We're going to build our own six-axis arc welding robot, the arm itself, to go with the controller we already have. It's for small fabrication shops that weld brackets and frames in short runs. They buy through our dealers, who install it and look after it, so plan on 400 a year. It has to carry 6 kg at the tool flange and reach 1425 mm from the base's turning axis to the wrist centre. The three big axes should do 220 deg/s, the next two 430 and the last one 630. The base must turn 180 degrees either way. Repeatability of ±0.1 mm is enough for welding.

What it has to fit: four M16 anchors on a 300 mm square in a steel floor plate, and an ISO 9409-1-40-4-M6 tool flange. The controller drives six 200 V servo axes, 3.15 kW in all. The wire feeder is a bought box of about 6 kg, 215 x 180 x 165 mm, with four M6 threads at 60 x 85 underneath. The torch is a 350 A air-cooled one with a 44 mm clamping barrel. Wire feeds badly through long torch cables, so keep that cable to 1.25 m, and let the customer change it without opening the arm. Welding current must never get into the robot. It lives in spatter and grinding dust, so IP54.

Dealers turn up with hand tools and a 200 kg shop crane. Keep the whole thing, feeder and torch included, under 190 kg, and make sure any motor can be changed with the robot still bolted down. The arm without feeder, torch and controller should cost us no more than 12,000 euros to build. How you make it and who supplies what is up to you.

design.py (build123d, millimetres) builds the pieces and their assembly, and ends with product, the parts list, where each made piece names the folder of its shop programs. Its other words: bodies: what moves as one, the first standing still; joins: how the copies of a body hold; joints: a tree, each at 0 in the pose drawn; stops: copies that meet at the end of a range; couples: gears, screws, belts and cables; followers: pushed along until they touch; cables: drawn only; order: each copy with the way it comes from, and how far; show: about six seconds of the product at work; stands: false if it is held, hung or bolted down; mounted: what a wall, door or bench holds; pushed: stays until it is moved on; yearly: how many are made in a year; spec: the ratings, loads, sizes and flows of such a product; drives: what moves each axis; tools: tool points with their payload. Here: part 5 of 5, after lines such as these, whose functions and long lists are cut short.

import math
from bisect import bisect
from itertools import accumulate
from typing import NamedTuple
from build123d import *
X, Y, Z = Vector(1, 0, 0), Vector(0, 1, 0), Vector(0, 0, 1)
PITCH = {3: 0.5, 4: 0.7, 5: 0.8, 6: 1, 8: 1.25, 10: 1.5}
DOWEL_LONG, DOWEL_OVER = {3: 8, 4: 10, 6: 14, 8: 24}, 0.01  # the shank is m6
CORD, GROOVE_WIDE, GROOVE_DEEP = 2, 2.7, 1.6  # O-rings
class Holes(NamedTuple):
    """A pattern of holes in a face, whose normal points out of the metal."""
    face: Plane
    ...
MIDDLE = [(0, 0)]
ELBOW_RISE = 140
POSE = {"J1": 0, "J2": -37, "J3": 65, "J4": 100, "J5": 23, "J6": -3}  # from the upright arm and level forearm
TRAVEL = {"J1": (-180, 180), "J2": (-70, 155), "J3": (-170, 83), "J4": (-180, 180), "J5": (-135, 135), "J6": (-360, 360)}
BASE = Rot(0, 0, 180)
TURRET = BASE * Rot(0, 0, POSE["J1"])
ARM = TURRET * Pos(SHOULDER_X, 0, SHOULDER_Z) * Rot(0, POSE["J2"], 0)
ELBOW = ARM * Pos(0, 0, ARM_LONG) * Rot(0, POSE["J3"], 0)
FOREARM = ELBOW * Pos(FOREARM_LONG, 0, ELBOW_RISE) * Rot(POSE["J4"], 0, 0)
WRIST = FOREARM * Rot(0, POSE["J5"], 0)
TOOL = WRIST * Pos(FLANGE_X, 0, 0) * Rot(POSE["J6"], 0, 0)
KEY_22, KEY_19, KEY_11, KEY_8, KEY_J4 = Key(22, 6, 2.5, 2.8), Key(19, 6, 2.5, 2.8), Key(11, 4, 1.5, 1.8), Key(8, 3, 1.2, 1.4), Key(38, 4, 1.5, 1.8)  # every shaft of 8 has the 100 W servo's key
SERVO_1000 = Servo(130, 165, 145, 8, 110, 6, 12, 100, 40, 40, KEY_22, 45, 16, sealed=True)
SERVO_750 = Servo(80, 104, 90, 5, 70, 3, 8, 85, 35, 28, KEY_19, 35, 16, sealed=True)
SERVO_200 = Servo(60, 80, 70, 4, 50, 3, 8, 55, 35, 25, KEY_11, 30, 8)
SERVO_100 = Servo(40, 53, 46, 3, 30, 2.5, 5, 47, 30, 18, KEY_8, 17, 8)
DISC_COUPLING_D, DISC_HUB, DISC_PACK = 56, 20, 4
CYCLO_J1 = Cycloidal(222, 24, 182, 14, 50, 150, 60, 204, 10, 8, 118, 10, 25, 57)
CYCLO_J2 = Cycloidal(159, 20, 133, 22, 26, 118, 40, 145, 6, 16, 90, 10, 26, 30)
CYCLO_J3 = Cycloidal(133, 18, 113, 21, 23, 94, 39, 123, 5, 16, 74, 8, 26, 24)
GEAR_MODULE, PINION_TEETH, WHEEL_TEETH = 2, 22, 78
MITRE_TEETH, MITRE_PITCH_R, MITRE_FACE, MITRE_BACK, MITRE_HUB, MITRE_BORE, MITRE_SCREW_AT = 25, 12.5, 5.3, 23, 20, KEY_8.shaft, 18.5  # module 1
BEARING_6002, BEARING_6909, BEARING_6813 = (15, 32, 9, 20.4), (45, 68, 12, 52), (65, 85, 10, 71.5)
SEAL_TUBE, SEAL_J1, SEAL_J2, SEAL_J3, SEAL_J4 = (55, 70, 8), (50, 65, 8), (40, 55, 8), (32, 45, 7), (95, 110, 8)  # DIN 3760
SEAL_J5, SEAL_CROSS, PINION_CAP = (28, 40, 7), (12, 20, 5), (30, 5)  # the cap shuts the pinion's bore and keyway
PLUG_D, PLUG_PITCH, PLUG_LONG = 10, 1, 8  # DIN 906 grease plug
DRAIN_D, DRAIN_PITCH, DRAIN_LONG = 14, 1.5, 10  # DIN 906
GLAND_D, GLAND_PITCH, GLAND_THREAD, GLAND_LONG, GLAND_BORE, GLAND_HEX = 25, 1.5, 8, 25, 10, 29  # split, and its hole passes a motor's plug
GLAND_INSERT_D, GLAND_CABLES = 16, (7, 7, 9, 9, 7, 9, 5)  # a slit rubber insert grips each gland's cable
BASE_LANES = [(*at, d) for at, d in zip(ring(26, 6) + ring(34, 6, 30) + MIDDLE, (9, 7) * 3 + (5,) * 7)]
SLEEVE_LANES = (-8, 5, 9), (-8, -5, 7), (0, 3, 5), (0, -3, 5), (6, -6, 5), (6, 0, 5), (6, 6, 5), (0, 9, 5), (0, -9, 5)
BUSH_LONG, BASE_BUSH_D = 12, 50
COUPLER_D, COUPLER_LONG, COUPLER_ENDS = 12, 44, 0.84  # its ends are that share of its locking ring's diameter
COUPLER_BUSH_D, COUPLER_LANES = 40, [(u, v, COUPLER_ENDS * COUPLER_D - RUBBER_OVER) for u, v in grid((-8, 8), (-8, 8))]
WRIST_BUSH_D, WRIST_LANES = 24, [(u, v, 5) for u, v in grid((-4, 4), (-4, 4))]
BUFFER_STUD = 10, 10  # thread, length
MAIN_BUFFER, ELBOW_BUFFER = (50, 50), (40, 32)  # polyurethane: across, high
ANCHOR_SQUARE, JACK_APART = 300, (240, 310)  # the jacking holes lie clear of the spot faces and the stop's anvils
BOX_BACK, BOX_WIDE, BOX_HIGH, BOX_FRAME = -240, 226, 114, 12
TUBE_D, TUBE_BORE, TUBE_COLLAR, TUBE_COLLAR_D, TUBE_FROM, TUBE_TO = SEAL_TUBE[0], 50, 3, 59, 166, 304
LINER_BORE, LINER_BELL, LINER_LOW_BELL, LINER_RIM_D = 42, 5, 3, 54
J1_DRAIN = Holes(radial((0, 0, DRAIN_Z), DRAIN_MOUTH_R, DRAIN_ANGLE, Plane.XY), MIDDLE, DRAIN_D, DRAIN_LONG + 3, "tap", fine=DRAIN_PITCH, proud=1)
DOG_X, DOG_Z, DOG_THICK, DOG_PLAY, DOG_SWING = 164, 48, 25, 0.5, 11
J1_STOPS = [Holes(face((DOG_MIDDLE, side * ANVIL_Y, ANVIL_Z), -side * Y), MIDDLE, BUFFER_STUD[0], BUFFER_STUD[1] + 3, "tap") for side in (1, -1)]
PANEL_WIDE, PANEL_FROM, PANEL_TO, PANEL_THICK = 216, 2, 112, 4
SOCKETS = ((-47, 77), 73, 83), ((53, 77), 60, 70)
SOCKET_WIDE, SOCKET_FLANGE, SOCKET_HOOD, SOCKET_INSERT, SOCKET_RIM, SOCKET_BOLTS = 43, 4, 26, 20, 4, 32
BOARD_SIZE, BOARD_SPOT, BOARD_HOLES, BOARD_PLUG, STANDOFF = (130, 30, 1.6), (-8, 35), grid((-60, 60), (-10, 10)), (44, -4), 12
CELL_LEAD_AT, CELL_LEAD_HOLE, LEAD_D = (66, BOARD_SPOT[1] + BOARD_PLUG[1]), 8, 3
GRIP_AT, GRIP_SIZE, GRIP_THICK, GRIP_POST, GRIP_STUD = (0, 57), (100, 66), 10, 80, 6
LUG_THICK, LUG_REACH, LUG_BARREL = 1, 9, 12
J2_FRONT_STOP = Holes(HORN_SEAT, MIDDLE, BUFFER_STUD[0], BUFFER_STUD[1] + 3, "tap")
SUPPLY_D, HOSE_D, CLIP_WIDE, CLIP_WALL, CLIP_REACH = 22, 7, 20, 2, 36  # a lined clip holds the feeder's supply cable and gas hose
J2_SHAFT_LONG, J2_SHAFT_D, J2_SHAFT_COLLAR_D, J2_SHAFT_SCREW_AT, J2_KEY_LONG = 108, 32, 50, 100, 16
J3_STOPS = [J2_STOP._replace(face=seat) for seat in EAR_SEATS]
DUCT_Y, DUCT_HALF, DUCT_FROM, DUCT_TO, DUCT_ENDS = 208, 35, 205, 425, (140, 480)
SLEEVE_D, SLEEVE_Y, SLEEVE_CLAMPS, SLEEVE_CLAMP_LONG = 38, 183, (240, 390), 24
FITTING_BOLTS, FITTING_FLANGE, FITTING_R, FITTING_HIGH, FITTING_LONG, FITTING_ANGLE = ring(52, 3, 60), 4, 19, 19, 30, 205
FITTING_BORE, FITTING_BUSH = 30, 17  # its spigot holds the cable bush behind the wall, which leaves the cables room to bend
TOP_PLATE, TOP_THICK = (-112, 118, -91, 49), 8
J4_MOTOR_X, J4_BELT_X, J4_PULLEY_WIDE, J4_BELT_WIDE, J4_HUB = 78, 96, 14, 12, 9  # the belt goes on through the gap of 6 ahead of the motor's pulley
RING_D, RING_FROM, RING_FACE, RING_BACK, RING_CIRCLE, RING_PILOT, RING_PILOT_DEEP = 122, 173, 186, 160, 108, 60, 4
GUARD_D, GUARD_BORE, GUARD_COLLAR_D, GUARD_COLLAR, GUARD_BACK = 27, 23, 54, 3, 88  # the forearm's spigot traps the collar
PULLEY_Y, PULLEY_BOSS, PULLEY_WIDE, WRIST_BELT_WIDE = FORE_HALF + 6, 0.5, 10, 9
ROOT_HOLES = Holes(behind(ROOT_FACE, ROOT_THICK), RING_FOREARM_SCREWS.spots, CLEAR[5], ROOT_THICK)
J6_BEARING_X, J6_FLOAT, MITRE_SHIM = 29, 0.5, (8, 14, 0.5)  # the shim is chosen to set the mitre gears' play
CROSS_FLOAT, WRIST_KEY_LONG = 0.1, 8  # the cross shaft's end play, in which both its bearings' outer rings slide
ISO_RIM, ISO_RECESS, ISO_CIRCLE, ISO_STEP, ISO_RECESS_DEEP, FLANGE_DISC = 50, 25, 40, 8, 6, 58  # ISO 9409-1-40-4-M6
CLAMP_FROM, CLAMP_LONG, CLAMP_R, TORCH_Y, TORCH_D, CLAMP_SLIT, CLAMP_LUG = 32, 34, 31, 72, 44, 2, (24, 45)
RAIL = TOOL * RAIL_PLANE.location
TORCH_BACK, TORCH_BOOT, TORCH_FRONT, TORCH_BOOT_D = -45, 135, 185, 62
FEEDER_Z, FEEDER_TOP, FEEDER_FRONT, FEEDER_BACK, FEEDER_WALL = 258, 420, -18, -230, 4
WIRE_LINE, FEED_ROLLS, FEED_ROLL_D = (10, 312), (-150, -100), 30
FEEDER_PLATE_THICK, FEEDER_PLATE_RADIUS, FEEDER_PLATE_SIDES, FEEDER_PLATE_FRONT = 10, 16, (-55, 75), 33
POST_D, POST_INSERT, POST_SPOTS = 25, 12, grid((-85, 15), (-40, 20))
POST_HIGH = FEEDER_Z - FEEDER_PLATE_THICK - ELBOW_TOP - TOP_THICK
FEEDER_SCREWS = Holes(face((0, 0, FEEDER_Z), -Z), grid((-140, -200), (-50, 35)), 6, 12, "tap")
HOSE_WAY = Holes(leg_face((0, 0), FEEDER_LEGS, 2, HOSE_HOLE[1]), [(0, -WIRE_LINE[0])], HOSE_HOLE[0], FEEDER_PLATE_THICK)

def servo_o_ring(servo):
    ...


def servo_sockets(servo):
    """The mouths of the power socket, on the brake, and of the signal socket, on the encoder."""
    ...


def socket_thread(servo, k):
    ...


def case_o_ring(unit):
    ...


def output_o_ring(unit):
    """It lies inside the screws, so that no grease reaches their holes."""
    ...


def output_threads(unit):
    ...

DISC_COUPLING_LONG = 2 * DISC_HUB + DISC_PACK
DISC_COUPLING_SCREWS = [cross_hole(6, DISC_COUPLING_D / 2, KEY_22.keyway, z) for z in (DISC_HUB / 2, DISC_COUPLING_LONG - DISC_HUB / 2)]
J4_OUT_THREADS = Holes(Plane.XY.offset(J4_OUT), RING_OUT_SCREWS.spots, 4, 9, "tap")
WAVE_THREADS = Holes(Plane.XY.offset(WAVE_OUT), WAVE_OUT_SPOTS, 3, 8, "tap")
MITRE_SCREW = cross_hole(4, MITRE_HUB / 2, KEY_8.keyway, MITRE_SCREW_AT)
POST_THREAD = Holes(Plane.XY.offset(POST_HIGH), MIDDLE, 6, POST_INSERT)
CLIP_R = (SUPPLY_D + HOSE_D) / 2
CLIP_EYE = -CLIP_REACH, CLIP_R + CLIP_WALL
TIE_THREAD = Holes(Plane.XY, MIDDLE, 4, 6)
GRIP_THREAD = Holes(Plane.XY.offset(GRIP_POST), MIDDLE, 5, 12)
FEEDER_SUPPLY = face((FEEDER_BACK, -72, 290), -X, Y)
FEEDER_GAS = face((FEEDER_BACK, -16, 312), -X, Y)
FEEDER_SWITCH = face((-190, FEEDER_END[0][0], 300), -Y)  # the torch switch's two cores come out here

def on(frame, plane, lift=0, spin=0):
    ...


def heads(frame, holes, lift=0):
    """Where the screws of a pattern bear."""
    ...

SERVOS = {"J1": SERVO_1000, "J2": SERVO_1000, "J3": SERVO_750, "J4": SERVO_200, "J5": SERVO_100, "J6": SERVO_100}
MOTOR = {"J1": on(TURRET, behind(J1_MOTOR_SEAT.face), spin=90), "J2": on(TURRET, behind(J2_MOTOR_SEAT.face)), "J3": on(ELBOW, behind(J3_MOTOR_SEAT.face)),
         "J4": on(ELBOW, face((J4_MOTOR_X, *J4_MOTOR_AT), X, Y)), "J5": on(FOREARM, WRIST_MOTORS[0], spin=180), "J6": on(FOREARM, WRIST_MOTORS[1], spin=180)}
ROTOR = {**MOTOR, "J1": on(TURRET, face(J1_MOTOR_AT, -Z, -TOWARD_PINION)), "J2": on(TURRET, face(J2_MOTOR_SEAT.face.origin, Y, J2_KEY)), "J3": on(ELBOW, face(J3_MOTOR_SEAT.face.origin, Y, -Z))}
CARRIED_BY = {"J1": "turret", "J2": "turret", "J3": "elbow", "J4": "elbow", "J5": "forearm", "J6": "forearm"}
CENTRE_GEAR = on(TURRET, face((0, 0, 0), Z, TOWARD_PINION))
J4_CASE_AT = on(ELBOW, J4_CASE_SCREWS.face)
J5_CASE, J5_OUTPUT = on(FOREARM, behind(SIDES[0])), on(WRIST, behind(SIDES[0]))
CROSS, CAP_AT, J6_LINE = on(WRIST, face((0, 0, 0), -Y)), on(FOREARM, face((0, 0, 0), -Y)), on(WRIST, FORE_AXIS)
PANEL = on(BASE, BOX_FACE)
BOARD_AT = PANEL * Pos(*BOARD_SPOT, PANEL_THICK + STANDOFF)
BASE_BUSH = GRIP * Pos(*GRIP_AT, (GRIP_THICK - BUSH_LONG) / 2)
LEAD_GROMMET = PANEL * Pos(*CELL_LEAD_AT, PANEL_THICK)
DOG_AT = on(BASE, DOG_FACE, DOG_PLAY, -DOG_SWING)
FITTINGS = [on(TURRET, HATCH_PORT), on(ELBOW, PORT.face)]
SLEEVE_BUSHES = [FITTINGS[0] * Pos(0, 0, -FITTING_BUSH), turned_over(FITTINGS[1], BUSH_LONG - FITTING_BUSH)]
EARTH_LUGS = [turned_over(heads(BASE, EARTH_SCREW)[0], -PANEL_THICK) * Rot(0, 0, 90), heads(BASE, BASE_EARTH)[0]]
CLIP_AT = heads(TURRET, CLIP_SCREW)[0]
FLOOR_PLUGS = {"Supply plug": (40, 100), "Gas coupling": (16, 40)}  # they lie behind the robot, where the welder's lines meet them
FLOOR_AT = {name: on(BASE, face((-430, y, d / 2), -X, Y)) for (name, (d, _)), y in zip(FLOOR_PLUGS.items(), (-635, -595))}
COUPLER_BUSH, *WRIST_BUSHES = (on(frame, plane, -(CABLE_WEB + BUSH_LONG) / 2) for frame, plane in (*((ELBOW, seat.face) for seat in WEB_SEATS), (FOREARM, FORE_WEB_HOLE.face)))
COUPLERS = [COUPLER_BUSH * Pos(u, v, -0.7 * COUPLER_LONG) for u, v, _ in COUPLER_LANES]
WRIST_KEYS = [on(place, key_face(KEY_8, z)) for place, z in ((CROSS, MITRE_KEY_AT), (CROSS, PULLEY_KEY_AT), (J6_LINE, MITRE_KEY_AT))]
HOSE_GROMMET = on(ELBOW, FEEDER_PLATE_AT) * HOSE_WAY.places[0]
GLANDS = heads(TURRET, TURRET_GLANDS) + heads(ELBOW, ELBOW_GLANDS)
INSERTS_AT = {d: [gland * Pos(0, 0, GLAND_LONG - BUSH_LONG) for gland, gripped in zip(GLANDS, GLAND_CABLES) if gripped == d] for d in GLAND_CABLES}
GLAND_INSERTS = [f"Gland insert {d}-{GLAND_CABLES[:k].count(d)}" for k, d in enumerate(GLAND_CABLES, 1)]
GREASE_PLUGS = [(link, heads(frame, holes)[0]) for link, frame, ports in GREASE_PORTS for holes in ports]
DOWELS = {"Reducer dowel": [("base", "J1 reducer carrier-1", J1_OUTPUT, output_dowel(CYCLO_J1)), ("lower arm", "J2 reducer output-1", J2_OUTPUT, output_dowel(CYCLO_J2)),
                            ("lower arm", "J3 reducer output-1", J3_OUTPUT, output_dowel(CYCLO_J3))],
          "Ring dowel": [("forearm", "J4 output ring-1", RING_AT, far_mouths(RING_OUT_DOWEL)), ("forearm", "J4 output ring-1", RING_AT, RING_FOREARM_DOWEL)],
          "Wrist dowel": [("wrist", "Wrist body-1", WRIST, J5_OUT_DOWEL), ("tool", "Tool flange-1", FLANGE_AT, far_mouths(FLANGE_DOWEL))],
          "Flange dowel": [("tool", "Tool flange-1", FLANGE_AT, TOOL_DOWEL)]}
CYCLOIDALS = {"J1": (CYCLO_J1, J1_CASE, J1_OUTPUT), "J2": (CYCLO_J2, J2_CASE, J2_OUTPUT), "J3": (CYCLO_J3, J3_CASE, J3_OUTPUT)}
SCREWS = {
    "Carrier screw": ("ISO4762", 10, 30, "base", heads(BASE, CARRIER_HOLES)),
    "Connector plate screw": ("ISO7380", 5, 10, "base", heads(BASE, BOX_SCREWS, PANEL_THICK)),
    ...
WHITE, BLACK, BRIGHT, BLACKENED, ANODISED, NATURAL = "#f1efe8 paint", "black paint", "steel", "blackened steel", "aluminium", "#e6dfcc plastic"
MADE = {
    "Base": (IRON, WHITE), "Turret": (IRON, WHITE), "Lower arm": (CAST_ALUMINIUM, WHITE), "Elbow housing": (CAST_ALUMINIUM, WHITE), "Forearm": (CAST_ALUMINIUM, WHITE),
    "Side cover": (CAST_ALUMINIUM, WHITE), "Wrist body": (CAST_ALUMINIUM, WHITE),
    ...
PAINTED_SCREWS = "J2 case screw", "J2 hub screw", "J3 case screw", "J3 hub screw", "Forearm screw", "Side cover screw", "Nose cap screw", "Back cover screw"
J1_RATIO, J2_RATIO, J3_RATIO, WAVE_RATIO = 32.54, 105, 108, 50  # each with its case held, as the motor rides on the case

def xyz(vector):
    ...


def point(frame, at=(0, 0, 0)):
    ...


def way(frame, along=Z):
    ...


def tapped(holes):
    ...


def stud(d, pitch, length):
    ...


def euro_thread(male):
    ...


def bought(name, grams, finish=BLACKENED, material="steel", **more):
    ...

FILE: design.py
def servo_pieces(size, servo, rating, grams):
    name = f"AC servo motor {size} 200 V {rating}, with key, shaft seal, 24 V brake and 17-bit absolute encoder"
    return {f"{size} stator": bought(name, grams[0], BLACK), f"{size} rotor": bought(name, grams[1], BRIGHT),
            f"{size} brake": bought(name, grams[2], BLACK, threads=tapped(socket_thread(servo, 0))),
            f"{size} encoder": bought(name, grams[3], "black plastic", "aluminium", threads=tapped(socket_thread(servo, 1)))}


def unit_pieces(name, threads, *parts):
    """A reducer's case, output and input: (piece, grams, finish) for each."""
    return {piece: bought(name, grams, finish, threads=tapped(threads) if k == 1 else []) for k, (piece, grams, finish) in enumerate(parts)}


def rubber(name, grams, compound="NBR", **more):
    return bought(name, grams, "black rubber", f"rubber {compound}", **more)


def copies(name, count=None):
    return [f"{name}-{k + 1}" for k in range(count or len(SCREWS[name][4]))]


def numbered(k, *names):
    return [f"{name}-{k}" for name in names]


MOTOR_NAMES = {"J1": ("1 kW", 1), "J2": ("1 kW", 2), "J3": ("750 W", 1), "J4": ("200 W", 1), "J5": ("100 W", 1), "J6": ("100 W", 2)}


def motor(axis, *parts):
    size, k = MOTOR_NAMES[axis]
    return [f"{size} {part}-{k}" for part in parts or ("stator", "rotor", "brake", "encoder")]


def motor_plugs(axis):
    k = int(axis[1]) - 1
    return [f"{'Large' if k < 3 else 'Small'} plug-{2 * (k % 3) + j}" for j in (1, 2)]


FEEDER = "wire feeder, four rolls, 24 V 80 W, with gas valve and Euro socket"
TORCH = "air-cooled MIG torch 350 A with collision sensor"
PIECES = {
    **{name: {"folder": name.lower().replace(" ", "_"), "material": material, "finish": finish} for name, (material, finish) in MADE.items()},
    **{name: {"bought": f"{standard} M{d}x{length}", **({"finish": WHITE} if name in PAINTED_SCREWS else {})} for name, (standard, d, length, *_) in SCREWS.items()},
    **servo_pieces("1 kW", SERVO_1000, "4.8 N m 8.3 A, 4500 rpm at most", (3900, 1500, 1400, 400)),
    **servo_pieces("750 W", SERVO_750, "2.4 N m 5000 rpm", (1700, 650, 650, 200)),
    **servo_pieces("200 W", SERVO_200, "0.64 N m 6000 rpm", (620, 230, 350, 100)),
    **servo_pieces("100 W", SERVO_100, "0.32 N m 6000 rpm", (290, 90, 170, 50)),
    **unit_pieces(f"hollow cycloidal reducer, size 50C, {J1_RATIO}:1, 490 N m, with main bearings and centre gear", output_threads(CYCLO_J1),
                  ("J1 reducer case", 6000, BLACKENED), ("J1 reducer carrier", 6600, BRIGHT), ("J1 centre gear", 2000, BRIGHT)),
    **unit_pieces(f"cycloidal reducer, size 42N, {J2_RATIO}:1, 412 N m, with main bearings", output_threads(CYCLO_J2), ("J2 reducer case", 2400, WHITE), ("J2 reducer output", 3600, BRIGHT), ("J2 sun gear", 300, BRIGHT)),
    **unit_pieces(f"cycloidal reducer, size 25N, {J3_RATIO}:1, 245 N m, with main bearings", output_threads(CYCLO_J3), ("J3 reducer case", 1500, WHITE), ("J3 reducer output", 2150, BRIGHT), ("J3 sun gear", 150, BRIGHT)),
    **unit_pieces(f"hollow strain wave reducer, size 25, {WAVE_RATIO}:1, 39 N m, greased for life, with crossed roller bearing and keyed input", J4_OUT_THREADS, ("J4 reducer case", 640, BLACKENED), ("J4 reducer output", 560, BRIGHT), ("J4 wave generator", 240, BRIGHT)),
    **unit_pieces(f"flat strain wave reducer, size 17, {WAVE_RATIO}:1, 16 N m, greased for life, with crossed roller bearing, keyed input and seals", WAVE_THREADS, ("Wrist reducer case", 320, BRIGHT), ("Wrist reducer output", 250, BRIGHT), ("Wrist wave generator", 110, BRIGHT)),
    "Mitre gear": bought(f"mitre gear, module 1, {MITRE_TEETH} teeth, hardened, with keyway", 26, threads=tapped(MITRE_SCREW)),
    "J2 coupling": bought(f"single disc coupling {DISC_COUPLING_D} x {DISC_COUPLING_LONG}, 25 N m, 1 degree, keyed bores of {KEY_22.shaft}", 230, ANODISED, "aluminium", threads=[t for holes in DISC_COUPLING_SCREWS for t in tapped(holes)]),
    **{f"{name} key": bought(f"parallel key DIN 6885 A {key.wide} x {key.wide} x {long}", grams, BRIGHT) for name, key, long, grams in (("J2", KEY_22, J2_KEY_LONG, 4), ("Wrist", KEY_8, WRIST_KEY_LONG, 0.5))},
    **{f"{axis} belt": bought(f"timing belt {length}-5M-{wide}", grams, "black rubber", "rubber CR") for axis, length, wide, grams in (("J4", 285, J4_BELT_WIDE, 14), ("J5", 425, WRIST_BELT_WIDE, 15), ("J6", 600, WRIST_BELT_WIDE, 21))},
    **{f"{name} bearing {half}": {"bought": f"BEARING {size}"} for name, size in (("Support", 6805), ("Mitre", 6802), ("Cross", 6800), ("J6", 6002)) for half in ("inner", "outer")},
    **{f"J2 bearing {half}": bought("ball bearing 6909, {} x {} x {}".format(*BEARING_6909), grams, BRIGHT) for half, grams in (("inner", 45), ("outer", 85))},
    **{f"Centre bearing {half}": bought("ball bearing 6813, {} x {} x {}".format(*BEARING_6813), grams, BRIGHT) for half, grams in (("inner", 50), ("outer", 78))},
    **{f"{name} seal": rubber("shaft seal DIN 3760 {} x {} x {}".format(*seal), seal[1] // 3, compound)
       for name, seal, compound in (("Tube", SEAL_TUBE, "NBR"), ("J1", SEAL_J1, "FKM"), ("J2", SEAL_J2, "FKM"), ("J3", SEAL_J3, "FKM"), ("J4", SEAL_J4, "NBR"),
                                    ("J5", SEAL_J5, "NBR"), ("Cross", SEAL_CROSS, "FKM"))},
    "Pinion cap": rubber("sealing cap VK {} x {}".format(*PINION_CAP), 6),
    **{f"{axis} {where} O-ring": {"bought": f"ORING {size(unit):g}x{CORD}"} for axis, (unit, *_) in CYCLOIDALS.items() for where, size in (("case", case_o_ring), ("output", output_o_ring))},
    **{f"{size} motor O-ring": {"bought": f"ORING {servo_o_ring(servo)}x{CORD}"} for size, servo in (("1 kW", SERVO_1000), ("750 W", SERVO_750))},
    "Grease plug": bought("screw plug DIN 906 M10 x 1", 4, "zinc steel", threads=stud(PLUG_D, PLUG_PITCH, PLUG_LONG)),
    "Drain plug": bought("screw plug DIN 906 M14 x 1.5", 9, "zinc steel", threads=stud(DRAIN_D, DRAIN_PITCH, DRAIN_LONG)),
    "Air port plug": bought("air line plug M10 x 1 with dust cap", 20, WHITE, threads=stud(PLUG_D, PLUG_PITCH, PLUG_LONG)),
    "Cable gland": bought("split cable gland M25 x 1.5, for reducing inserts", 20, "black plastic", "PA6", threads=stud(GLAND_D, GLAND_PITCH, GLAND_THREAD)),
    **{f"Gland insert {d}": rubber(f"slit reducing insert {GLAND_INSERT_D} for a cable of {d}", 2) for d in INSERTS_AT},
    "Large plug": bought("keyed servo plug, 6 poles, 250 V 25 A", 30, "black plastic", "PA6", threads=stud(SERVO_1000.plug, 1, SERVO_1000.plug / 2)),
    "Small plug": bought("keyed servo plug, 6 poles, 250 V 5 A", 5, "black plastic", "PA6", threads=stud(SERVO_100.plug, 1, SERVO_100.plug / 2)),
    "Wrist cable coupler": bought("keyed in-line plug and socket, 6 poles, 250 V 5 A", 10, "black plastic", "PA6"),
    "Base socket": bought("bulkhead housing, size 10 B, keyed, 42 pins and earth, 250 V 10 A", 190, "grey paint", "aluminium"),
    "Signal socket": bought("bulkhead housing, size 6 B, keyed, 24 sockets and earth, 250 V 10 A", 150, "grey paint", "aluminium"),
    "Supply plug": bought("welding interconnection plug, 350 A, with control contacts", 260, "black rubber", "brass"), "Gas coupling": bought("gas hose quick coupling EN 561", 35, "brass", "brass"),
    "Earth lug": bought("toothed ring terminal M5, bent, for 2.5 mm2", 2, "zinc steel", "copper"), "Earth nut": {"bought": "ISO4032 M5"},
    "Standoff": bought("hexagon standoff M3 x 12", 2, "brass", "brass", threads=tapped(Holes(Plane.XY.offset(STANDOFF), MIDDLE, 3, STANDOFF))),
    "Grip post": bought(f"hexagon standoff M5 x {GRIP_POST}, male and female", 52, "zinc steel", threads=stud(5, PITCH[5], GRIP_STUD) + tapped(GRIP_THREAD)),
    "Feeder post": bought(f"standoff insulator {POST_D} x {POST_HIGH}, glass-filled polyester, M6 stud and insert, 1 kV", 32, "black plastic", "polyester", threads=stud(6, PITCH[6], TOP_THICK) + tapped(POST_THREAD)),
    **{name: bought(f"polyurethane buffer {d} x {high}, {shore} Shore A, {plates}with M10 stud", grams, finish, "TPU", threads=stud(BUFFER_STUD[0], PITCH[BUFFER_STUD[0]], BUFFER_STUD[1]))
       for name, (d, high), shore, plates, grams, finish in (("J2 buffer", MAIN_BUFFER, 95, "steel-faced, ", 200, NATURAL), ("J2 front buffer", MAIN_BUFFER, 95, "steel-faced, ", 200, NATURAL),
                                                             ("J1 stop", MAIN_BUFFER, 95, "steel-faced, ", 200, NATURAL), ("J3 stop", ELBOW_BUFFER, 90, "", 70, NATURAL))},
    **{f"{name} cable bush": rubber(f"split cable bush {d} for {len(lanes)} cables", d // 3)
       for name, d, lanes in (("Base", BASE_BUSH_D, BASE_LANES), ("Sleeve", FITTING_BORE, SLEEVE_LANES), ("Wrist", WRIST_BUSH_D, WRIST_LANES))},
    "Coupler bush": rubber(f"split bush {COUPLER_BUSH_D} for {len(COUPLER_LANES)} connectors", 13),
    "Hose grommet": rubber(f"cable grommet {HOSE_WAY.d} x {HOSE_D}", 2), "Lead grommet": rubber(f"cable grommet {CELL_LEAD_HOLE} x {LEAD_D}", 1),
    "Line clip": bought(f"rubber-lined clip DIN 3016, {2 * CLIP_R:g} x {CLIP_WIDE}", 28, "zinc steel"),
    "Tie mount": bought("cable tie mount with M4 insert", 2, "black plastic", "PA6", threads=tapped(TIE_THREAD)),
    "Harness fitting": bought("split flanged conduit elbow, size 29", 45, "black plastic", "PA6"),
    "Sleeve clamp": rubber(f"clamp insert for a sleeve of {SLEEVE_D}", 28),
    **{name: bought(f"diamond locating pin {d} x {DOWEL_LONG[d]}, hardened and ground, m6 shank", grams, BRIGHT) for (name, seats), grams in zip(DOWELS.items(), (7.6, 0.8, 0.4, 2.5)) for d in [seats[0][3].d]},
    **{f"{axis} hub washer": bought(f"washer ISO 7092 M{d}, 300 HV", 2, WHITE) for axis, d in (("J2", 10), ("J3", 8))},
    "Mitre shim": bought("shim ring DIN 988 {} x {} x {}".format(*MITRE_SHIM), 0.4, BRIGHT),
    "Feeder case": bought(FEEDER, 2300, "#1c1e24 plastic", "ABS", threads=[*tapped(FEEDER_SCREWS), euro_thread(True)]), "Feeder door": bought(FEEDER, 150, "#c9454f plastic", "ABS"), "Feeder window": bought(FEEDER, 30, "clear", "PC"),
    "Feeder drive": bought(FEEDER, 3400, BRIGHT), "Torch cable plug": bought("Euro torch plug", 220, "dark grey plastic", "brass", threads=[euro_thread(False)]),
    "Torch body": bought(TORCH, 870, "#26242a plastic", "aluminium"), "Torch insulator": bought(TORCH, 30, "#26242a plastic", "PA6-GF30"),
    "Torch neck": bought(TORCH, 380, "#2c2a2e plastic", "copper"), "Gas nozzle": bought(TORCH, 50, "copper", "copper")}

BODIES = {
    "base": numbered(1, "Base", "J1 reducer carrier"), "J1 dog": ["J1 dog-1"],
    "turret": [*numbered(1, "Turret", "J1 reducer case", "Tube seal", "J1 seal", "J1 case O-ring", "J2 reducer case", "J2 seal", "J2 case O-ring", "Harness plate", "Harness fitting", "Sleeve cable bush", "J2 buffer", "Line clip"),
               *numbered(1, "J2 front buffer", "J1 stop pin", "Centre bearing outer"), *copies("1 kW motor O-ring", 2), *copies("Cable gland", 4), *GLAND_INSERTS[:4], "J2 bearing outer-1"],
    "lower arm": [*numbered(1, "Lower arm", "J2 reducer output", "J2 output O-ring", "J3 reducer output", "J3 output O-ring", "Duct lid"), *copies("Sleeve clamp", 2), *copies("Tie mount", 4),
                  *copies("J2 hub washer", 9), *copies("J3 hub washer", 9), *copies("J3 stop", 2)],
    "elbow": [*numbered(1, "Elbow housing", "J3 reducer case", "J3 seal", "J3 case O-ring", "750 W motor O-ring", "Hose grommet", "J4 reducer case", "J4 belt", "J4 motor bracket", "J4 seal", "Elbow top plate", "Elbow back cover",
                        "Feeder bracket", "Feeder case", "Feeder door", "Feeder window", "Feeder drive", "Torch cable plug"), *copies("Feeder post", 4), "Harness fitting-2", "Sleeve cable bush-2", *copies("Cable gland", 7)[4:],
              *GLAND_INSERTS[4:], "Air port plug-1", *copies("Wrist cable coupler", 4), "Coupler bush-1", "Wrist cable bush-1"],
    "forearm": [*numbered(1, "Forearm", "J4 reducer output", "J4 output ring", "Cable guard", "J5 belt", "J6 belt", "Wrist reducer case", "Bearing cap", "J5 seal", "Support bearing outer"), *copies("Side cover", 2), *copies("Wrist motor plate", 2),
                "Wrist cable bush-2"],
    "wrist": [*numbered(1, "Wrist body", "Wrist reducer output", "Trunnion", "Cross seal", "Support bearing inner", "J6 bearing outer", "Mitre bearing outer", "Cross bearing outer", "Nose cap"), "Wrist reducer case-2"],
    "tool": [*numbered(1, "Tool flange", "Torch arm", "Torch rail", "Torch clamp", "Torch body", "Torch insulator", "Torch neck", "Gas nozzle"), "Wrist reducer output-2"],
    "J1 centre gear": numbered(1, "J1 centre gear", "Centre bearing inner"), "J1 rotor": ["J1 pinion-1", "Pinion cap-1"], "J2 rotor": numbered(1, "J2 input shaft", "J2 sun gear", "J2 bearing inner", "J2 key", "J2 coupling"),
    "J3 rotor": numbered(1, "J3 input shaft", "J3 sun gear"), "J4 input": numbered(1, "J4 wave generator", "J4 pulley"), "J4 rotor": ["J4 motor pulley-1"], "J5 input": numbered(1, "Wrist wave generator", "Pulley 24"), "J5 rotor": ["Pulley 18-1"],
    "J6 input": ["Wrist wave generator-2", "J6 shaft-1", "J6 bearing inner-1", "Mitre shim-1", "Mitre gear-2", "Wrist key-3"],
    "cross shaft": [*numbered(1, "Cross shaft", "Mitre gear", "Mitre bearing inner", "Cross bearing inner"), "Pulley 18-3", *copies("Wrist key", 2)], "J6 rotor": ["Pulley 18-2"]}
for axis, carrier in CARRIED_BY.items():
    BODIES[carrier] += motor(axis, "stator", "brake", "encoder") + motor_plugs(axis)
    BODIES[f"{axis} rotor"] += motor(axis, "rotor")
for name, (*_, carrier, _) in SCREWS.items():
    BODIES[carrier] += copies(name)
for name, seats in {**DOWELS, "Grease plug": GREASE_PLUGS}.items():
    for k, (carrier, *_) in enumerate(seats, 1):
        BODIES[carrier].append(f"{name}-{k}")

LINKS = {"base": BASE, "turret": TURRET, "lower arm": ARM, "elbow": ELBOW, "forearm": FOREARM, "wrist": WRIST, "tool": TOOL}
AXES = dict(zip(POSE, zip(LINKS, list(LINKS)[1:], (Z, Y, Y, X, Y, X))))  # on, moves, about


def hinge(name, carrier, moves, place, about=Z, **more):
    return {"name": name, "type": "hinge", "on": carrier, "moves": moves, "at": point(place), "axis": way(place, about), **more}


def geared(follows, drive, ratio, *between, **more):
    return {"follows": follows, "drive": drive, "ratio": ratio, "between": list(between), **more}


def belted(axis, drive, *between):
    return {"follows": f"{axis} rotor", "drive": drive, "between": list(between), "belt": f"{axis} belt-1"}


# ---------------------------------------------------------------- order of assembly
def put(names, frame=None, out=Z, travel=60):
    return {"put": [names] if isinstance(names, str) else names, **({"from": way(frame, out), "travel": travel} if frame else {})}


def screw_in(name, part=slice(None)):
    _, d, length, _, places = SCREWS[name]
    return put(copies(name)[part], places[part][0], Z, length + 2 * d + 10)


def group(name, *steps):
    return {"group": name, "steps": list(steps)}


def plug_in(axis):
    return put(motor_plugs(axis), MOTOR[axis], X, 20)


def grease_plugs(*numbers):
    return [put(f"Grease plug-{k}", GREASE_PLUGS[k - 1][1], Z, 30) for k in numbers]


def dowel_in(name, k=1):
    return put(f"{name}-{k}", heads(*DOWELS[name][k - 1][2:])[0], Z, 30)


def buffers(name, frame, seats):
    return [put(f"{name}-{k}", heads(frame, holes)[0], Z, 2 * BUFFER_STUD[1]) for k, holes in enumerate(seats, 1)]


def hub_steps(axis):
    return [put(copies(f"{axis} hub washer", 9), ARM, Y, 40), screw_in(f"{axis} hub screw")]


def reducer_steps(axis, parts, *more):
    _, case, _ = CYCLOIDALS[axis]
    return group(f"{axis} reducer", put(numbered(1, f"{axis} reducer case", *parts)), {"put": [f"{axis} case O-ring-1"], "in_place": "opened"}, put(f"{axis} output O-ring-1", case, Z, 20),
                 dowel_in("Reducer dowel", int(axis[1])), *more)


def motor_steps(axis, *more):
    return group(f"{axis} motor", put(motor(axis)), put(motor(axis, "motor O-ring"), MOTOR[axis], Z, 70), *more)


def in_line_steps(axis, on_shaft=(), on_motor=()):
    """The reducer with its input shaft from one side, the motor from the other. The set screw that joins them goes in on the bench, and is tightened through a plug's hole."""
    place = ROTOR[axis]
    shaft = group(f"{axis} shaft", put(f"{axis} input shaft-1"), *on_shaft)
    return [reducer_steps(axis, (f"{axis} reducer output", f"{axis} sun gear"), shaft, put(f"@{axis} shaft", place, -Z, 70), screw_in(f"{axis} set screw")),
            put(f"@{axis} reducer", place, Z, 200), screw_in(f"{axis} case screw"), motor_steps(axis, *on_motor), put(f"@{axis} motor", place, -Z, 190), screw_in(f"{axis} motor screw"), plug_in(axis)]


def wrist_key(k):
    return put(f"Wrist key-{k}", WRIST_KEYS[k - 1], Z, 12)


def forearm_screw(k):
    u, v = ROOT_HOLES.spots[k]
    return {"put": [f"Forearm screw-{k + 1}"], "path": [way(SCREWS["Forearm screw"][4][k], move) for move in ((0, 0, 30), (u, v, 0))]}


def wrist_motor_steps(axis):
    k = MOTOR_NAMES[axis][1]
    return [group(f"{axis} motor", put(motor(axis)), put(f"Wrist motor plate-{k}", MOTOR[axis]), screw_in(f"{axis} motor screw"), put(f"Pulley 18-{k}", MOTOR[axis]), screw_in(f"{axis} motor set screw"), plug_in(axis)),
            put(f"@{axis} motor", MOTOR[axis], Z, 120), screw_in(f"{axis} plate screw"), {"put": [f"{axis} belt-1"], "in_place": "threaded"}]


def wave_unit(k):
    return numbered(k, "Wrist reducer case", "Wrist reducer output", "Wrist wave generator")


def bearing(name, k=1):
    return numbered(k, f"{name} bearing inner", f"{name} bearing outer")


FOREARM_STEPS = group(
    "forearm", put("Forearm-1"), group("wrist body", put("Wrist body-1"), dowel_in("Wrist dowel"), *grease_plugs(9, 10)), put("@wrist body", FOREARM, X, 100),
    put(wave_unit(1), FOREARM, Y), screw_in("J5 case screw"), put(copies("J5 output screw"), FOREARM, -Y, 100),
    group("J6 cartridge", put("J6 shaft-1"), put(bearing("J6"), WRIST, -X), put("Mitre shim-1", WRIST, -X), wrist_key(3), put("Mitre gear-2", WRIST, -X), screw_in("J6 mitre set screw"),
          put(wave_unit(2), WRIST, X), screw_in("J6 shaft set screw")),
    put("@J6 cartridge", WRIST, X, 80), put("Nose cap-1", WRIST, X), screw_in("Nose cap screw"),
    group("cross cartridge", put("Trunnion-1"), put("Cross seal-1", CROSS, -Z), group("cross shaft", put("Cross shaft-1"), put(bearing("Mitre"), CROSS)), put("@cross shaft", CROSS, -Z),
          put(bearing("Cross"), CROSS), wrist_key(1), put("Mitre gear-1", CROSS, -Z), screw_in("Cross mitre set screw")),
    put("@cross cartridge", CROSS, Z, 80), screw_in("Trunnion screw"),
    group("support", put("Bearing cap-1"), put(bearing("Support"), CROSS, -Z), put("J5 seal-1", CROSS, -Z)), put("@support", CROSS), screw_in("Cap screw"),
    wrist_key(2), put("Pulley 18-3", CROSS), screw_in("Cross pulley set screw"), put("Pulley 24-1", FOREARM, Y), screw_in("J5 pulley set screw"),
    {"put": ["Wrist cable bush-2"], "path": [way(FOREARM, move) for move in ((70, 0, 0), (0, 80, 0))]}, *wrist_motor_steps("J5"), *wrist_motor_steps("J6"),
    group("tool flange", put("Tool flange-1"), dowel_in("Wrist dowel", 2), dowel_in("Flange dowel")), put("@tool flange", TOOL, X), screw_in("Flange screw"))
ELBOW_STEPS = group(
    "elbow", put("Elbow housing-1"), put("J3 seal-1", ELBOW, -Y, 120), *in_line_steps("J3"), *grease_plugs(7, 8),
    group("J4 reducer", put(numbered(1, "J4 reducer case", "J4 reducer output", "J4 wave generator")), put("J4 pulley-1", ELBOW, -X), screw_in("J4 pulley set screw")),
    group("J4 motor", put(motor("J4")), put("J4 motor bracket-1", ELBOW, X), screw_in("J4 motor screw"), put("J4 motor pulley-1", ELBOW, X), screw_in("J4 motor set screw"), plug_in("J4")),
    {"put": ["@J4 motor"], "path": [way(ELBOW, move) for move in ((0, 0, 1), (-28, 0, 0), (0, 30, 0), (0, 0, 130))]}, screw_in("J4 bracket screw"),
    put("@J4 reducer", ELBOW, X, 100), put(copies("J4 case screw"), ELBOW, X, 80), {"put": ["J4 belt-1"], "in_place": "threaded"}, put("J4 seal-1", ELBOW, X),
    group("output ring", put("J4 output ring-1"), dowel_in("Ring dowel"), dowel_in("Ring dowel", 2)), put("@output ring", ELBOW, X), screw_in("Ring screw"),
    put("Cable guard-1", ELBOW, X, 120), put(copies("Cable gland", 7)[4:], ELBOW, -Y, 30), put(GLAND_INSERTS[4:], ELBOW, -Y, 20),
    group("elbow fitting", put("Harness fitting-2"), put("Sleeve cable bush-2", ELBOW, -Y, 20)), put("@elbow fitting", ELBOW, Y, 20), screw_in("Elbow fitting screw"))
ORDER = [
    group("pedestal", put("Base-1"), put("Cable tube-1", BASE, Z, 100), put("Tube liner-1", BASE, Z, 160),
          group("turret", put("Turret-1"), put("Tube seal-1", TURRET, -Z), put("J1 stop pin-1", TURRET, -Z),
                group("centre gear", put("J1 centre gear-1"), put(bearing("Centre"), TURRET, Z, 30)), put("@centre gear", TURRET, -Z),
                reducer_steps("J1", ["J1 reducer carrier"]), put("@J1 reducer", TURRET, -Z), screw_in("J1 case screw")),
          put("@turret", BASE, Z, 150), screw_in("Carrier screw"), put("Drain plug-1", on(BASE, J1_DRAIN.face))),
    put("@pedestal"), *buffers("J1 stop", BASE, J1_STOPS), put("J1 dog-1", DOG_AT), put("Dog pivot-1", DOG_AT, Z, 70),
    put("J1 seal-1", TURRET), motor_steps("J1", put("J1 pinion-1", ROTOR["J1"]), screw_in("Pinion set screw"), put("Pinion cap-1", ROTOR["J1"])),
    put("@J1 motor", TURRET, Z, 300), screw_in("J1 motor screw"), plug_in("J1"),
    put("J2 seal-1", TURRET, Y, 120), *in_line_steps("J2", [put(bearing("J2"), TURRET, -Y, 150), put("J2 key-1", ROTOR["J2"], X, 15)], [put("J2 coupling-1", ROTOR["J2"]), screw_in("Coupling set screw")]),
    *grease_plugs(1, 2, 3, 4), put("J2 buffer-1", TURRET, Z, 40), *buffers("J2 front buffer", TURRET, [J2_FRONT_STOP]), put("Line clip-1", CLIP_AT), screw_in("Line clip screw"),
    put(copies("Cable gland", 4), TURRET, -Y, 25), put(GLAND_INSERTS[:4], TURRET, -Y, 20), put("Harness plate-1", TURRET, Y), screw_in("Harness plate screw"),
    group("turret fitting", put("Harness fitting-1"), put("Sleeve cable bush-1", TURRET, -Y, 20)), put("@turret fitting", TURRET, Y), screw_in("Turret fitting screw"),

    put("Lower arm-1", ARM, Y, 100), *hub_steps("J2"), *grease_plugs(5), *buffers("J3 stop", ARM, J3_STOPS),
    ELBOW_STEPS, put("@elbow", ARM, -Y, 100), *hub_steps("J3"), *grease_plugs(6),
    FOREARM_STEPS, put("@forearm", FOREARM, X), *(forearm_screw(k) for k in range(len(ROOT_HOLES.spots))),
    put("Side cover-1", FOREARM, Y), screw_in("Side cover screw", slice(6)), put("Side cover-2", FOREARM, -Y), screw_in("Side cover screw", slice(6, 12)),
    put(copies("Sleeve clamp", 2), ARM, Y), group("lid", put("Duct lid-1"), put(copies("Tie mount", 4), ARM, -Y), screw_in("Tie mount screw", slice(2)), screw_in("Tie mount screw", slice(2, 4))),
    put("@lid", ARM, Y), screw_in("Lid screw"), put("Earth lug-2", PANEL), screw_in("Base earth screw"),
    group("connector plate", put("Connector plate-1"), put(["Base socket-1", "Signal socket-1"], PANEL), screw_in("Socket screw"), screw_in("Earth screw"), put("Earth lug-1", PANEL, -Z), put("Earth nut-1", PANEL, -Z),
          put(copies("Standoff", 4), PANEL), screw_in("Standoff screw"), put("Lead grommet-1", PANEL),
          put(copies("Grip post", 2), PANEL, -Z), put("Grip plate-1", PANEL, -Z), screw_in("Grip plate screw"), put("Base cable bush-1", PANEL, -Z)),
    put("@connector plate", PANEL, Z, 120), screw_in("Connector plate screw"), put("Battery board-1", PANEL), screw_in("Board screw"), put("Battery cover-1", PANEL), screw_in("Battery cover screw"),
    put(["Coupler bush-1", "Wrist cable bush-1"], ELBOW, -X), {"put": copies("Wrist cable coupler", 4), "in_place": "threaded"},
    put("Elbow back cover-1", ELBOW, -X), screw_in("Back cover screw"), put("Air port plug-1", ELBOW, -X), put("Elbow top plate-1", ELBOW), screw_in("Top plate screw"),
    put(copies("Feeder post", 4), ELBOW), put("Feeder bracket-1", ELBOW), screw_in("Post screw"), put("Hose grommet-1", HOSE_GROMMET, Z, 20),
    put(numbered(1, "Feeder case", "Feeder door", "Feeder window", "Feeder drive"), ELBOW), screw_in("Feeder screw"), put("Torch cable plug-1", ELBOW, X),
    put("Torch arm-1", TOOL, X), screw_in("Torch arm screw"),
    group("torch holder", put("Torch rail-1"), put("Torch clamp-1", RAIL, Y), screw_in("Clamp screw")), put("@torch holder", RAIL, Y), screw_in("Rail screw"),
    put(numbered(1, "Torch body", "Torch insulator", "Torch neck", "Gas nozzle"), RAIL, X, 130), screw_in("Pinch screw"), put(numbered(1, *FLOOR_PLUGS), BASE)]


# ---------------------------------------------------------------- cables
def via(link, *points):
    """Points of a cable on one link: where, and which way it runs there."""
    return [[link, point(LINKS[link], at), way(LINKS[link], Vector(*along).normalized())] for at, along in points]


def straight(link, place, *heights, at=(0, 0), back=False):
    """Points of a cable that runs along a place's Z, or back along it."""
    return [[link, point(place, (*at, z)), way(place, -Z if back else Z)] for z in heights]


def into_plug(axis, k):
    servo = SERVOS[axis]
    mouth = MOTOR[axis] * servo_sockets(servo)[k].location
    return [[CARRIED_BY[axis], point(mouth, (0, 0, 1.5 * servo.plug)), way(mouth, -Z)]]


def cable(d, *runs, finish="black rubber"):
    return {"d": d, "finish": finish, "through": [spot for run in runs for spot in run]}


def from_socket(k):
    """Lane k, from its socket through the grip plate, round a free loop in the base, and up through the lined cable tube."""
    u, v, _ = BASE_LANES[k]
    (across, up), *_ = SOCKETS[k % 2 or k == len(BASE_LANES) - 1]
    return (via("base", ((SOCKET_BACK, -0.8 * across - u, up + v / 2 - 4), X)) + straight("base", BASE_BUSH, BUSH_LONG, 0, at=(u, v), back=True)
            + via("base", ((-35, -78 - u, 42 + v), (1, -0.3, 0)), ((78 + u, -25, 44 + v), (0.2, 1, 0.1)), ((38 + u, 32 + v, 84 + (u + v) / 3), (-1, 0, 0.9)), ((u, v, TUBE_FROM - LINER_BELL), Z))
            + via("turret", ((u, v, TUBE_TO), Z)))


def through_gland(link, k):
    return straight(link, GLANDS[k], -GLAND_THREAD - 4, GLAND_LONG + 2)


def fitting_mouth(k, sign):
    return [[("turret", "elbow")[k], point(FITTINGS[k], (FITTING_LONG + 16, 0, FITTING_HIGH)), way(FITTINGS[k], X * sign)]]


SLEEVE_WAY = (fitting_mouth(0, 1) + via("turret", ((-16, 208, 294), (1, 0.3, 0.4)), ((120, 274, 392), (0.45, 0.1, 1)), ((122, 244, 486), (-0.3, -0.6, 1)))
              + via("lower arm", *(((0, SLEEVE_Y, z), Z) for z in (DUCT_ENDS[0], *SLEEVE_CLAMPS)), ((0, SLEEVE_Y + 4, DUCT_ENDS[1] - 15), Z))
              + via("elbow", ((-92, 182, -30), (-0.5, -0.1, 1)), ((-72, 138, 68), (1, -0.6, 1))) + fitting_mouth(1, -1))


def to_elbow(k):
    """Lane k of the sleeve, from its socket to the inside of the elbow."""
    u, v, _ = SLEEVE_LANES[k]

    def in_sleeve(link, at, along):
        across = Vector(*way(FITTINGS[0])).cross(Vector(*along)).normalized()
        return [link, xyz(Vector(*at) + across * v - Vector(*along).cross(across) * u), along]

    return (from_socket(k + 4) + via("turret", ((-48, 26 + u, 356 + v), (-3, 1, 0)), ((-96, 40 + u, 350 + v), -X)) + straight("turret", SLEEVE_BUSHES[0], 0, BUSH_LONG, at=(u, v))
            + [in_sleeve(*spot) for spot in SLEEVE_WAY] + straight("elbow", SLEEVE_BUSHES[1], 0, BUSH_LONG, at=(u, v)))


def to_coupler(k):
    u, v, _ = COUPLER_LANES[k]
    return to_elbow(k + 4) + via("elbow", ((20, 22 + u, 120 - v), (-1, -0.4, 0))) + straight("elbow", COUPLERS[k], 0)


def from_coupler(k):
    """Round the elbow's back into its bush, and on through the J4 guard tube into the forearm's."""
    u, v, _ = WRIST_LANES[k]
    lane = WRIST_BUSHES[0] * Pos(u, -v, BUSH_LONG)
    low, high = ((ELBOW.inverse() * place).position for place in (COUPLERS[k] * Pos(0, 0, COUPLER_LONG), lane))
    twisted = Vector(u, v).rotate(Axis.Z, -POSE["J4"] / 3)
    return (straight("elbow", COUPLERS[k], COUPLER_LONG) + via("elbow", ((low + high) / 2 - X * (high.Z - low.Z) / 2, Z)) + straight("elbow", lane, 0, -BUSH_LONG, back=True)
            + via("elbow", *(((x, twisted.X, ELBOW_RISE + twisted.Y), X) for x in (GUARD_BACK - 6, RING_FACE + 6))) + straight("forearm", WRIST_BUSHES[1], BUSH_LONG, 0, at=(u, -v), back=True))


def to_floor(name, aside):
    """Down through the turret's clip, and over the floor in a loop that lets J1 turn."""
    high, eye = FLOOR_PLUGS[name][0] / 2, (CLIP_EYE[0] - aside, CLIP_EYE[1])
    return ([["turret", point(CLIP_AT, (up * CLIP_WIDE, *eye)), way(CLIP_AT, -X)] for up in (1, -1)]
            + via("base", ((-225, -200 - 2 * aside, 110), (0.1, -1, -1)), ((-60, -400 - 2 * aside, high), (1, -0.4, 0)), ((170 - 2 * aside, -520, high), -Y), ((-60, -625 + 2 * aside, high), -X))
            + straight("base", FLOOR_AT[name], 0))


SOCKET_BACK = BOX_BACK - PANEL_THICK + SOCKET_INSERT
HARNESS = [
    cable(9, from_socket(0), via("turret", ((-45, 22, 362), (-4, 1, 0)), ((-88, 24, 362), -X)), through_gland("turret", 3), via("turret", ((-105, -190, 410), (1, -2, 1)), ((-50, -232, 432), X)), into_plug("J1", 0)),
    cable(7, from_socket(1), via("turret", ((-50, 12, 368), -X), ((-125, 18, 360), -X)), through_gland("turret", 1), via("turret", ((-125, -190, 440), (1, -2, 1)), ((-50, -232, 472), X)), into_plug("J1", 1)),
    cable(9, from_socket(2), via("turret", ((-48, 12, 342), (-4, 1, 0)), ((-94, 20, 328), (-1, 0, -0.2))), through_gland("turret", 2), via("turret", ((-90, -200, 350), (1, -1, 0.4)), ((20, -222, 405), (1, 0, 1))), into_plug("J2", 0)),
    cable(7, from_socket(3), via("turret", ((-50, -2, 334), -X), ((-130, 10, 324), -X)), through_gland("turret", 0), via("turret", ((-110, -220, 345), (1, -1, 0.4)), ((20, -255, 420), (1, 0, 1))), into_plug("J2", 1)),
    cable(SLEEVE_D, SLEEVE_WAY, finish="#2e333c rubber"),
    cable(9, to_elbow(0), via("elbow", ((20, 0, 184), -X), ((-53, -56, 150), (0, -1, -0.4))), through_gland("elbow", 5), via("elbow", ((-84, -172, 100), (-1, 0, -1.5)), ((-112, -135, 30), -Z)), into_plug("J3", 0)),
    cable(7, to_elbow(1), via("elbow", ((20, 16, 188), -X), ((-50, -12, 180), (-1, -1, -0.5)), ((-80, -66, 134), (-0.3, -1, -0.7))), through_gland("elbow", 4), via("elbow", ((-104, -178, 84), (-0.5, -0.2, -1.5)), ((-112, -162, 30), -Z)), into_plug("J3", 1)),
    cable(5, to_elbow(2), via("elbow", ((38, 18, ELBOW_RISE), (-1, -0.5, 0))), into_plug("J4", 0)),
    cable(5, to_elbow(3), via("elbow", ((20, 20, ELBOW_RISE - 6), -X)), into_plug("J4", 1)),
    *(cable(5, to_coupler(k)) for k in range(len(COUPLERS))),
    cable(5, to_elbow(8), via("elbow", ((10, 26, 178), -X), ((-56, -2, 192), (-1, -0.8, 0)), ((-84, -60, 172), (-0.2, -1, -0.6))), through_gland("elbow", 6), via("elbow", ((-138, -180, 230), (-1, 0, 1.4))), straight("elbow", on(ELBOW, FEEDER_SWITCH), 12, back=True)),
    cable(5, from_coupler(1), via("forearm", ((-255, -10, 28), X)), into_plug("J5", 0)),
    cable(5, from_coupler(0), via("forearm", ((-255, -30, -28), X)), into_plug("J5", 1)),
    cable(5, from_coupler(3), into_plug("J6", 0)),
    cable(5, from_coupler(2), into_plug("J6", 1)),
    cable(LEAD_D, straight("base", BOARD_AT, 9, at=BOARD_PLUG), straight("base", LEAD_GROMMET, STANDOFF + 9, 0, -PANEL_THICK, back=True),
          via("base", ((-200, -72, 50), Z), ((SOCKET_BACK, -74, 68), -X)), finish="red rubber"),
    cable(LEAD_D, straight("base", EARTH_LUGS[0], LUG_BARREL, at=(LUG_REACH, 0)), via("base", ((-210, 6, 82), (0, 1, 0.5)), ((SOCKET_BACK, 18, 89), -X)), finish="green rubber"),
    cable(LEAD_D, straight("base", EARTH_LUGS[1], LUG_BARREL, at=(LUG_REACH, 0)),
          via("base", ((-233, 66, 41), Z), ((-220, 70, 52), X), ((-130, 72, 50), X), ((-112, 74, 68), Z), ((-130, 76, 86), -X), ((SOCKET_BACK, 76, 84), -X)), finish="green rubber")]
# The torch cable is 1.1 m long, and hangs in a loop beside the forearm; the wrist's downhand poses take up to 0.95 m of it
WELDING_CABLES = [
    cable(36, via("elbow", ((FEEDER_FRONT + 44, *WIRE_LINE), X), ((138, -24, 278), (1, -0.7, -0.7)), ((263, -171, 142), (0.85, -1, -0.85)), ((359, -250, 75), (1, -0.4, -0.35)), ((487, -266, 83), (1, 0.15, 0.45))),
          [["tool", point(RAIL, (TORCH_BACK, TORCH_Y, 0)), way(RAIL, X)]], finish="#1d1f28 rubber"),
    cable(HOSE_D, straight("elbow", on(ELBOW, FEEDER_GAS), 16), via("elbow", ((-364, 6, 299), (-1, 0.15, -0.2)), ((-484, 10, 216), (-0.2, 0, -1))),
          [["elbow", point(HOSE_GROMMET, (0, 0, z)), way(HOSE_GROMMET, -Z)] for z in (2, -FEEDER_PLATE_THICK - 2)],
          via("elbow", ((-290, -40, 150), (1, -0.8, -0.2)), ((-310, -240, -100), (0.6, -0.4, -1))), via("turret", ((-500, -450, 600), (0.1, 0, -1)), ((-300, -205, 480), (1, 1.3, -0.2))), to_floor("Gas coupling", SUPPLY_D / 2)),
    cable(SUPPLY_D, straight("elbow", on(ELBOW, FEEDER_SUPPLY), 14), via("elbow", ((-335, -130, 185), (0, -0.5, -1)), ((-275, -210, -90), (0.4, -0.5, -1))),
          via("turret", ((-480, -420, 600), (0.1, 0, -1)), ((-300, -185, 485), (1, 1.3, -0.2))), to_floor("Supply plug", -HOSE_D / 2))]

product = {
    "name": "Six-axis arc welding robot",
    "yearly": 400,
    "pieces": PIECES,
    # The feeder's rolls turn, its door opens on its hinges, and the torch gives way on its collision sensor; they are drawn fixed
    "bodies": BODIES,
    # Screws and set screws go in with thread locker, and covers, plates and glands with liquid gasket; neither is drawn
    "joins": [["Cable guard-1", "J4 output ring-1", "press"], ["Cable tube-1", "Base-1", "press"], ["Pinion cap-1", "J1 pinion-1", "press"], ["Torch insulator-1", "Torch clamp-1", "clamp"], ["Feeder window-1", "Feeder door-1", "glue"],
              *([insert, f"Cable gland-{k}", "press"] for k, insert in enumerate(GLAND_INSERTS, 1)),
              ["Tube liner-1", "Cable tube-1", "press"], *([f"{name}-{k}", seat[1], "press"] for name, seats in DOWELS.items() for k, seat in enumerate(seats, 1)),
              *([f"{name} seal-1", housing, "press"] for name, housing in (("Tube", "Turret-1"), ("J1", "Turret-1"), ("J2", "Turret-1"), ("J3", "Elbow housing-1"), ("J4", "Elbow housing-1"),
                                                                           ("J5", "Bearing cap-1"), ("Cross", "Trunnion-1"))),
              *([bush, seat, "press"] for bush, seat in (("Base cable bush-1", "Grip plate-1"), ("Sleeve cable bush-1", "Harness fitting-1"), ("Sleeve cable bush-2", "Harness fitting-2"),
                                                        ("Hose grommet-1", "Feeder bracket-1"), ("Lead grommet-1", "Connector plate-1"),
                                                        ("Coupler bush-1", "Elbow housing-1"), ("Wrist cable bush-1", "Elbow housing-1"), ("Wrist cable bush-2", "Forearm-1"))),
              *([coupler, "Coupler bush-1", "press"] for coupler in copies("Wrist cable coupler", 4)), ["Dog pivot-1", "Base-1", "press"], ["J1 stop pin-1", "Turret-1", "press"],
              ["Support bearing outer-1", "Bearing cap-1", "press"], ["J6 bearing inner-1", "J6 shaft-1", "press"], ["J2 bearing inner-1", "J2 input shaft-1", "press"],
              ["Centre bearing inner-1", "J1 centre gear-1", "press"], *([f"{name} bearing inner-1", "Cross shaft-1", "press"] for name in ("Mitre", "Cross"))],
    # The ranges are the arm's own, and the controller keeps them. Buffers back them up: J1 at 182 degrees either way, J2 at 72 back and 156 forward, J3 at 84 down and 174 up.
    # The controller also bars the poses in which the wrist meets the base, the torch cable winds tight, or the feeder's bracket meets the turret; while that is fitted, J3 rises to 85 at most
    "joints": [*(hinge(axis, carrier, moves, LINKS[moves], about, range=[end - POSE[axis] for end in TRAVEL[axis]]) for axis, (carrier, moves, about) in AXES.items()),
               hinge("J1 dog", "base", "J1 dog", DOG_AT, range=[0, 2 * DOG_SWING]),
               *(hinge(f"{axis} rotor", carrier, f"{axis} rotor", ROTOR[axis]) for axis, carrier in CARRIED_BY.items()),
               *(hinge(name, carrier, name, place) for name, carrier, place in (("J1 centre gear", "turret", CENTRE_GEAR), ("J4 input", "elbow", J4_CASE_AT), ("J5 input", "forearm", J5_CASE), ("J6 input", "wrist", J6_LINE), ("cross shaft", "wrist", CROSS)))],
    "stops": [{"joint": "J1 dog", "at": at, "between": ["J1 dog-1", stop]} for at, stop in zip((0, 2 * DOG_SWING), copies("J1 stop", 2))],
    "followers": [{"joint": "J1 dog", "between": ["J1 dog-1", "J1 stop pin-1"], "pushed": True}],
    # The J6 belt runs from the forearm to the wrist, so its motor also turns one turn for each of J5; the couple leaves that share out
    "couples": [geared("J1 centre gear", "J1", -J1_RATIO, "J1 centre gear-1", "J1 reducer carrier-1", unit=True), geared("J1 rotor", "J1 centre gear", WHEEL_TEETH / PINION_TEETH, "J1 pinion-1", "J1 centre gear-1"),
                geared("J2 rotor", "J2", J2_RATIO, "J2 sun gear-1", "J2 reducer output-1", unit=True), geared("J3 rotor", "J3", -J3_RATIO, "J3 sun gear-1", "J3 reducer output-1", unit=True),
                geared("J4 input", "J4", -WAVE_RATIO, "J4 wave generator-1", "J4 reducer output-1", unit=True), belted("J4", "J4 input", "J4 motor pulley-1", "J4 pulley-1"),
                geared("J5 input", "J5", WAVE_RATIO, "Wrist wave generator-1", "Wrist reducer output-1", unit=True), belted("J5", "J5 input", "Pulley 18-1", "Pulley 24-1"),
                geared("J6 input", "J6", -WAVE_RATIO, "Wrist wave generator-2", "Wrist reducer output-2", unit=True), geared("cross shaft", "J6 input", -1, "Mitre gear-1", "Mitre gear-2"),
                belted("J6", "cross shaft", "Pulley 18-2", "Pulley 18-3")],
    "drives": [{"joint": axis, "by": motor(axis, "stator", "rotor"), "rated": rated, "peak": peak, "speed": speed, "brake": True, **({"with": "J5"} if axis == "J6" else {})}
               for axis, rated, peak, speed in (("J1", 425, 1150, 220), ("J2", 400, 1029, 220), ("J3", 205, 612, 220), ("J4", 35, 98, 430), ("J5", 16, 34, 430), ("J6", 12, 34, 630))],
    "tools": [{"on": "Tool flange-1", "at": point(TOOL), "payload_kg": 6}],
    # Supply rails. The controller and the welder stand in cabinets of their own; the controller's cables plug into the base, and the welder's lines meet the plugs on the floor behind it.
    #   Motors: 200 V three-phase from six drives, 8.3 / 8.3 / 4.4 / 1.6 / 0.9 / 0.9 A rated, three times that at peak, each with its drive's overload trip;
    #   power socket, three contacts for each phase of J1 and J2, two for J3. At 220 degrees a second the J1 motor induces 148 V, the J2 motor 135 V.
    #   Brakes: 24 V, 2.9 A in all, from the controller's brake relays, two cores in each motor's power cable; power socket.
    #   Encoders: 5 V, 0.6 A and one serial pair each to the drives' feedback inputs; signal socket.
    #   Turn counts: 3.6 V, under 1 mA from the battery board by the red lead to the signal socket, and on in the encoder cables.
    #   Earth: the power socket's earth contact, by green leads to the connector plate and to the base casting, and by a core of each power cable to its motor's frame.
    #   Feeder: 24 V, 3.5 A, the gas valve and 350 A of welding current from the welder, in the supply cable; the gas in its hose.
    #   The wire drum is left out with its conduit, which plugs straight into the inlet on the feeder's back.
    #   Stops: the pendant's and the cabinet's buttons cut the drives and drop the brakes. So does the torch's collision switch (24 V, normally closed), by two cores
    #   of the torch cable to the feeder, and on by the switch cable to the signal socket and the controller's stop input.
    # In order: J1 and J2 power and encoder; the arm's sleeve; J3 to J6 power and encoder and the switch cable, which run in it; J5 and J6 beyond their couplers;
    # the battery and earth leads; the torch cable, the gas hose and the feeder's supply.
    # The harness is torsion cable for 360 degrees a metre, and through J4, where the bushes are 0.39 m apart, for 540. It is made and tested with its plugs on; glands, bushes, fittings and sleeve are split, and close round it.
    # The sleeve is hollow, and gas, wire and current run inside the bought lines, feeder and torch; these bores aren't drawn
    "cables": HARNESS + WELDING_CABLES,
    "order": ORDER,
    "show": [{"move": {"J1": 30, "J2": 10, "J3": -35, "J4": -70, "J5": -85, "J6": 40}, "seconds": 1.2},
             {"move": {"J1": 22, "J2": 45, "J3": -40, "J4": -80, "J5": 52, "J6": 20}, "seconds": 1.4},
             {"move": {"J1": -22, "J2": 45, "J3": -40, "J4": -110, "J5": 52, "J6": -25}, "seconds": 2.4, "steady": True},
             {"move": {"J1": 0, "J2": 0, "J3": 0, "J4": 0, "J5": 0, "J6": 0}, "seconds": 1.4}],
    "stands": False,
    "mounted": ["Base-1"],  # by four M16 anchors in a steel plate, which closes the base from below
    "spec": {"grams": 157000,  # 145 kg for the arm, and an estimate of 12 kg for the feeder, its bracket and the torch
             "volts": 200, "watts": 3150, "ip": 54, "mates": [["Tool flange-1", f"PCD {ISO_CIRCLE}"], ["Base-1", f"holes {ANCHOR_SQUARE}"]]}}
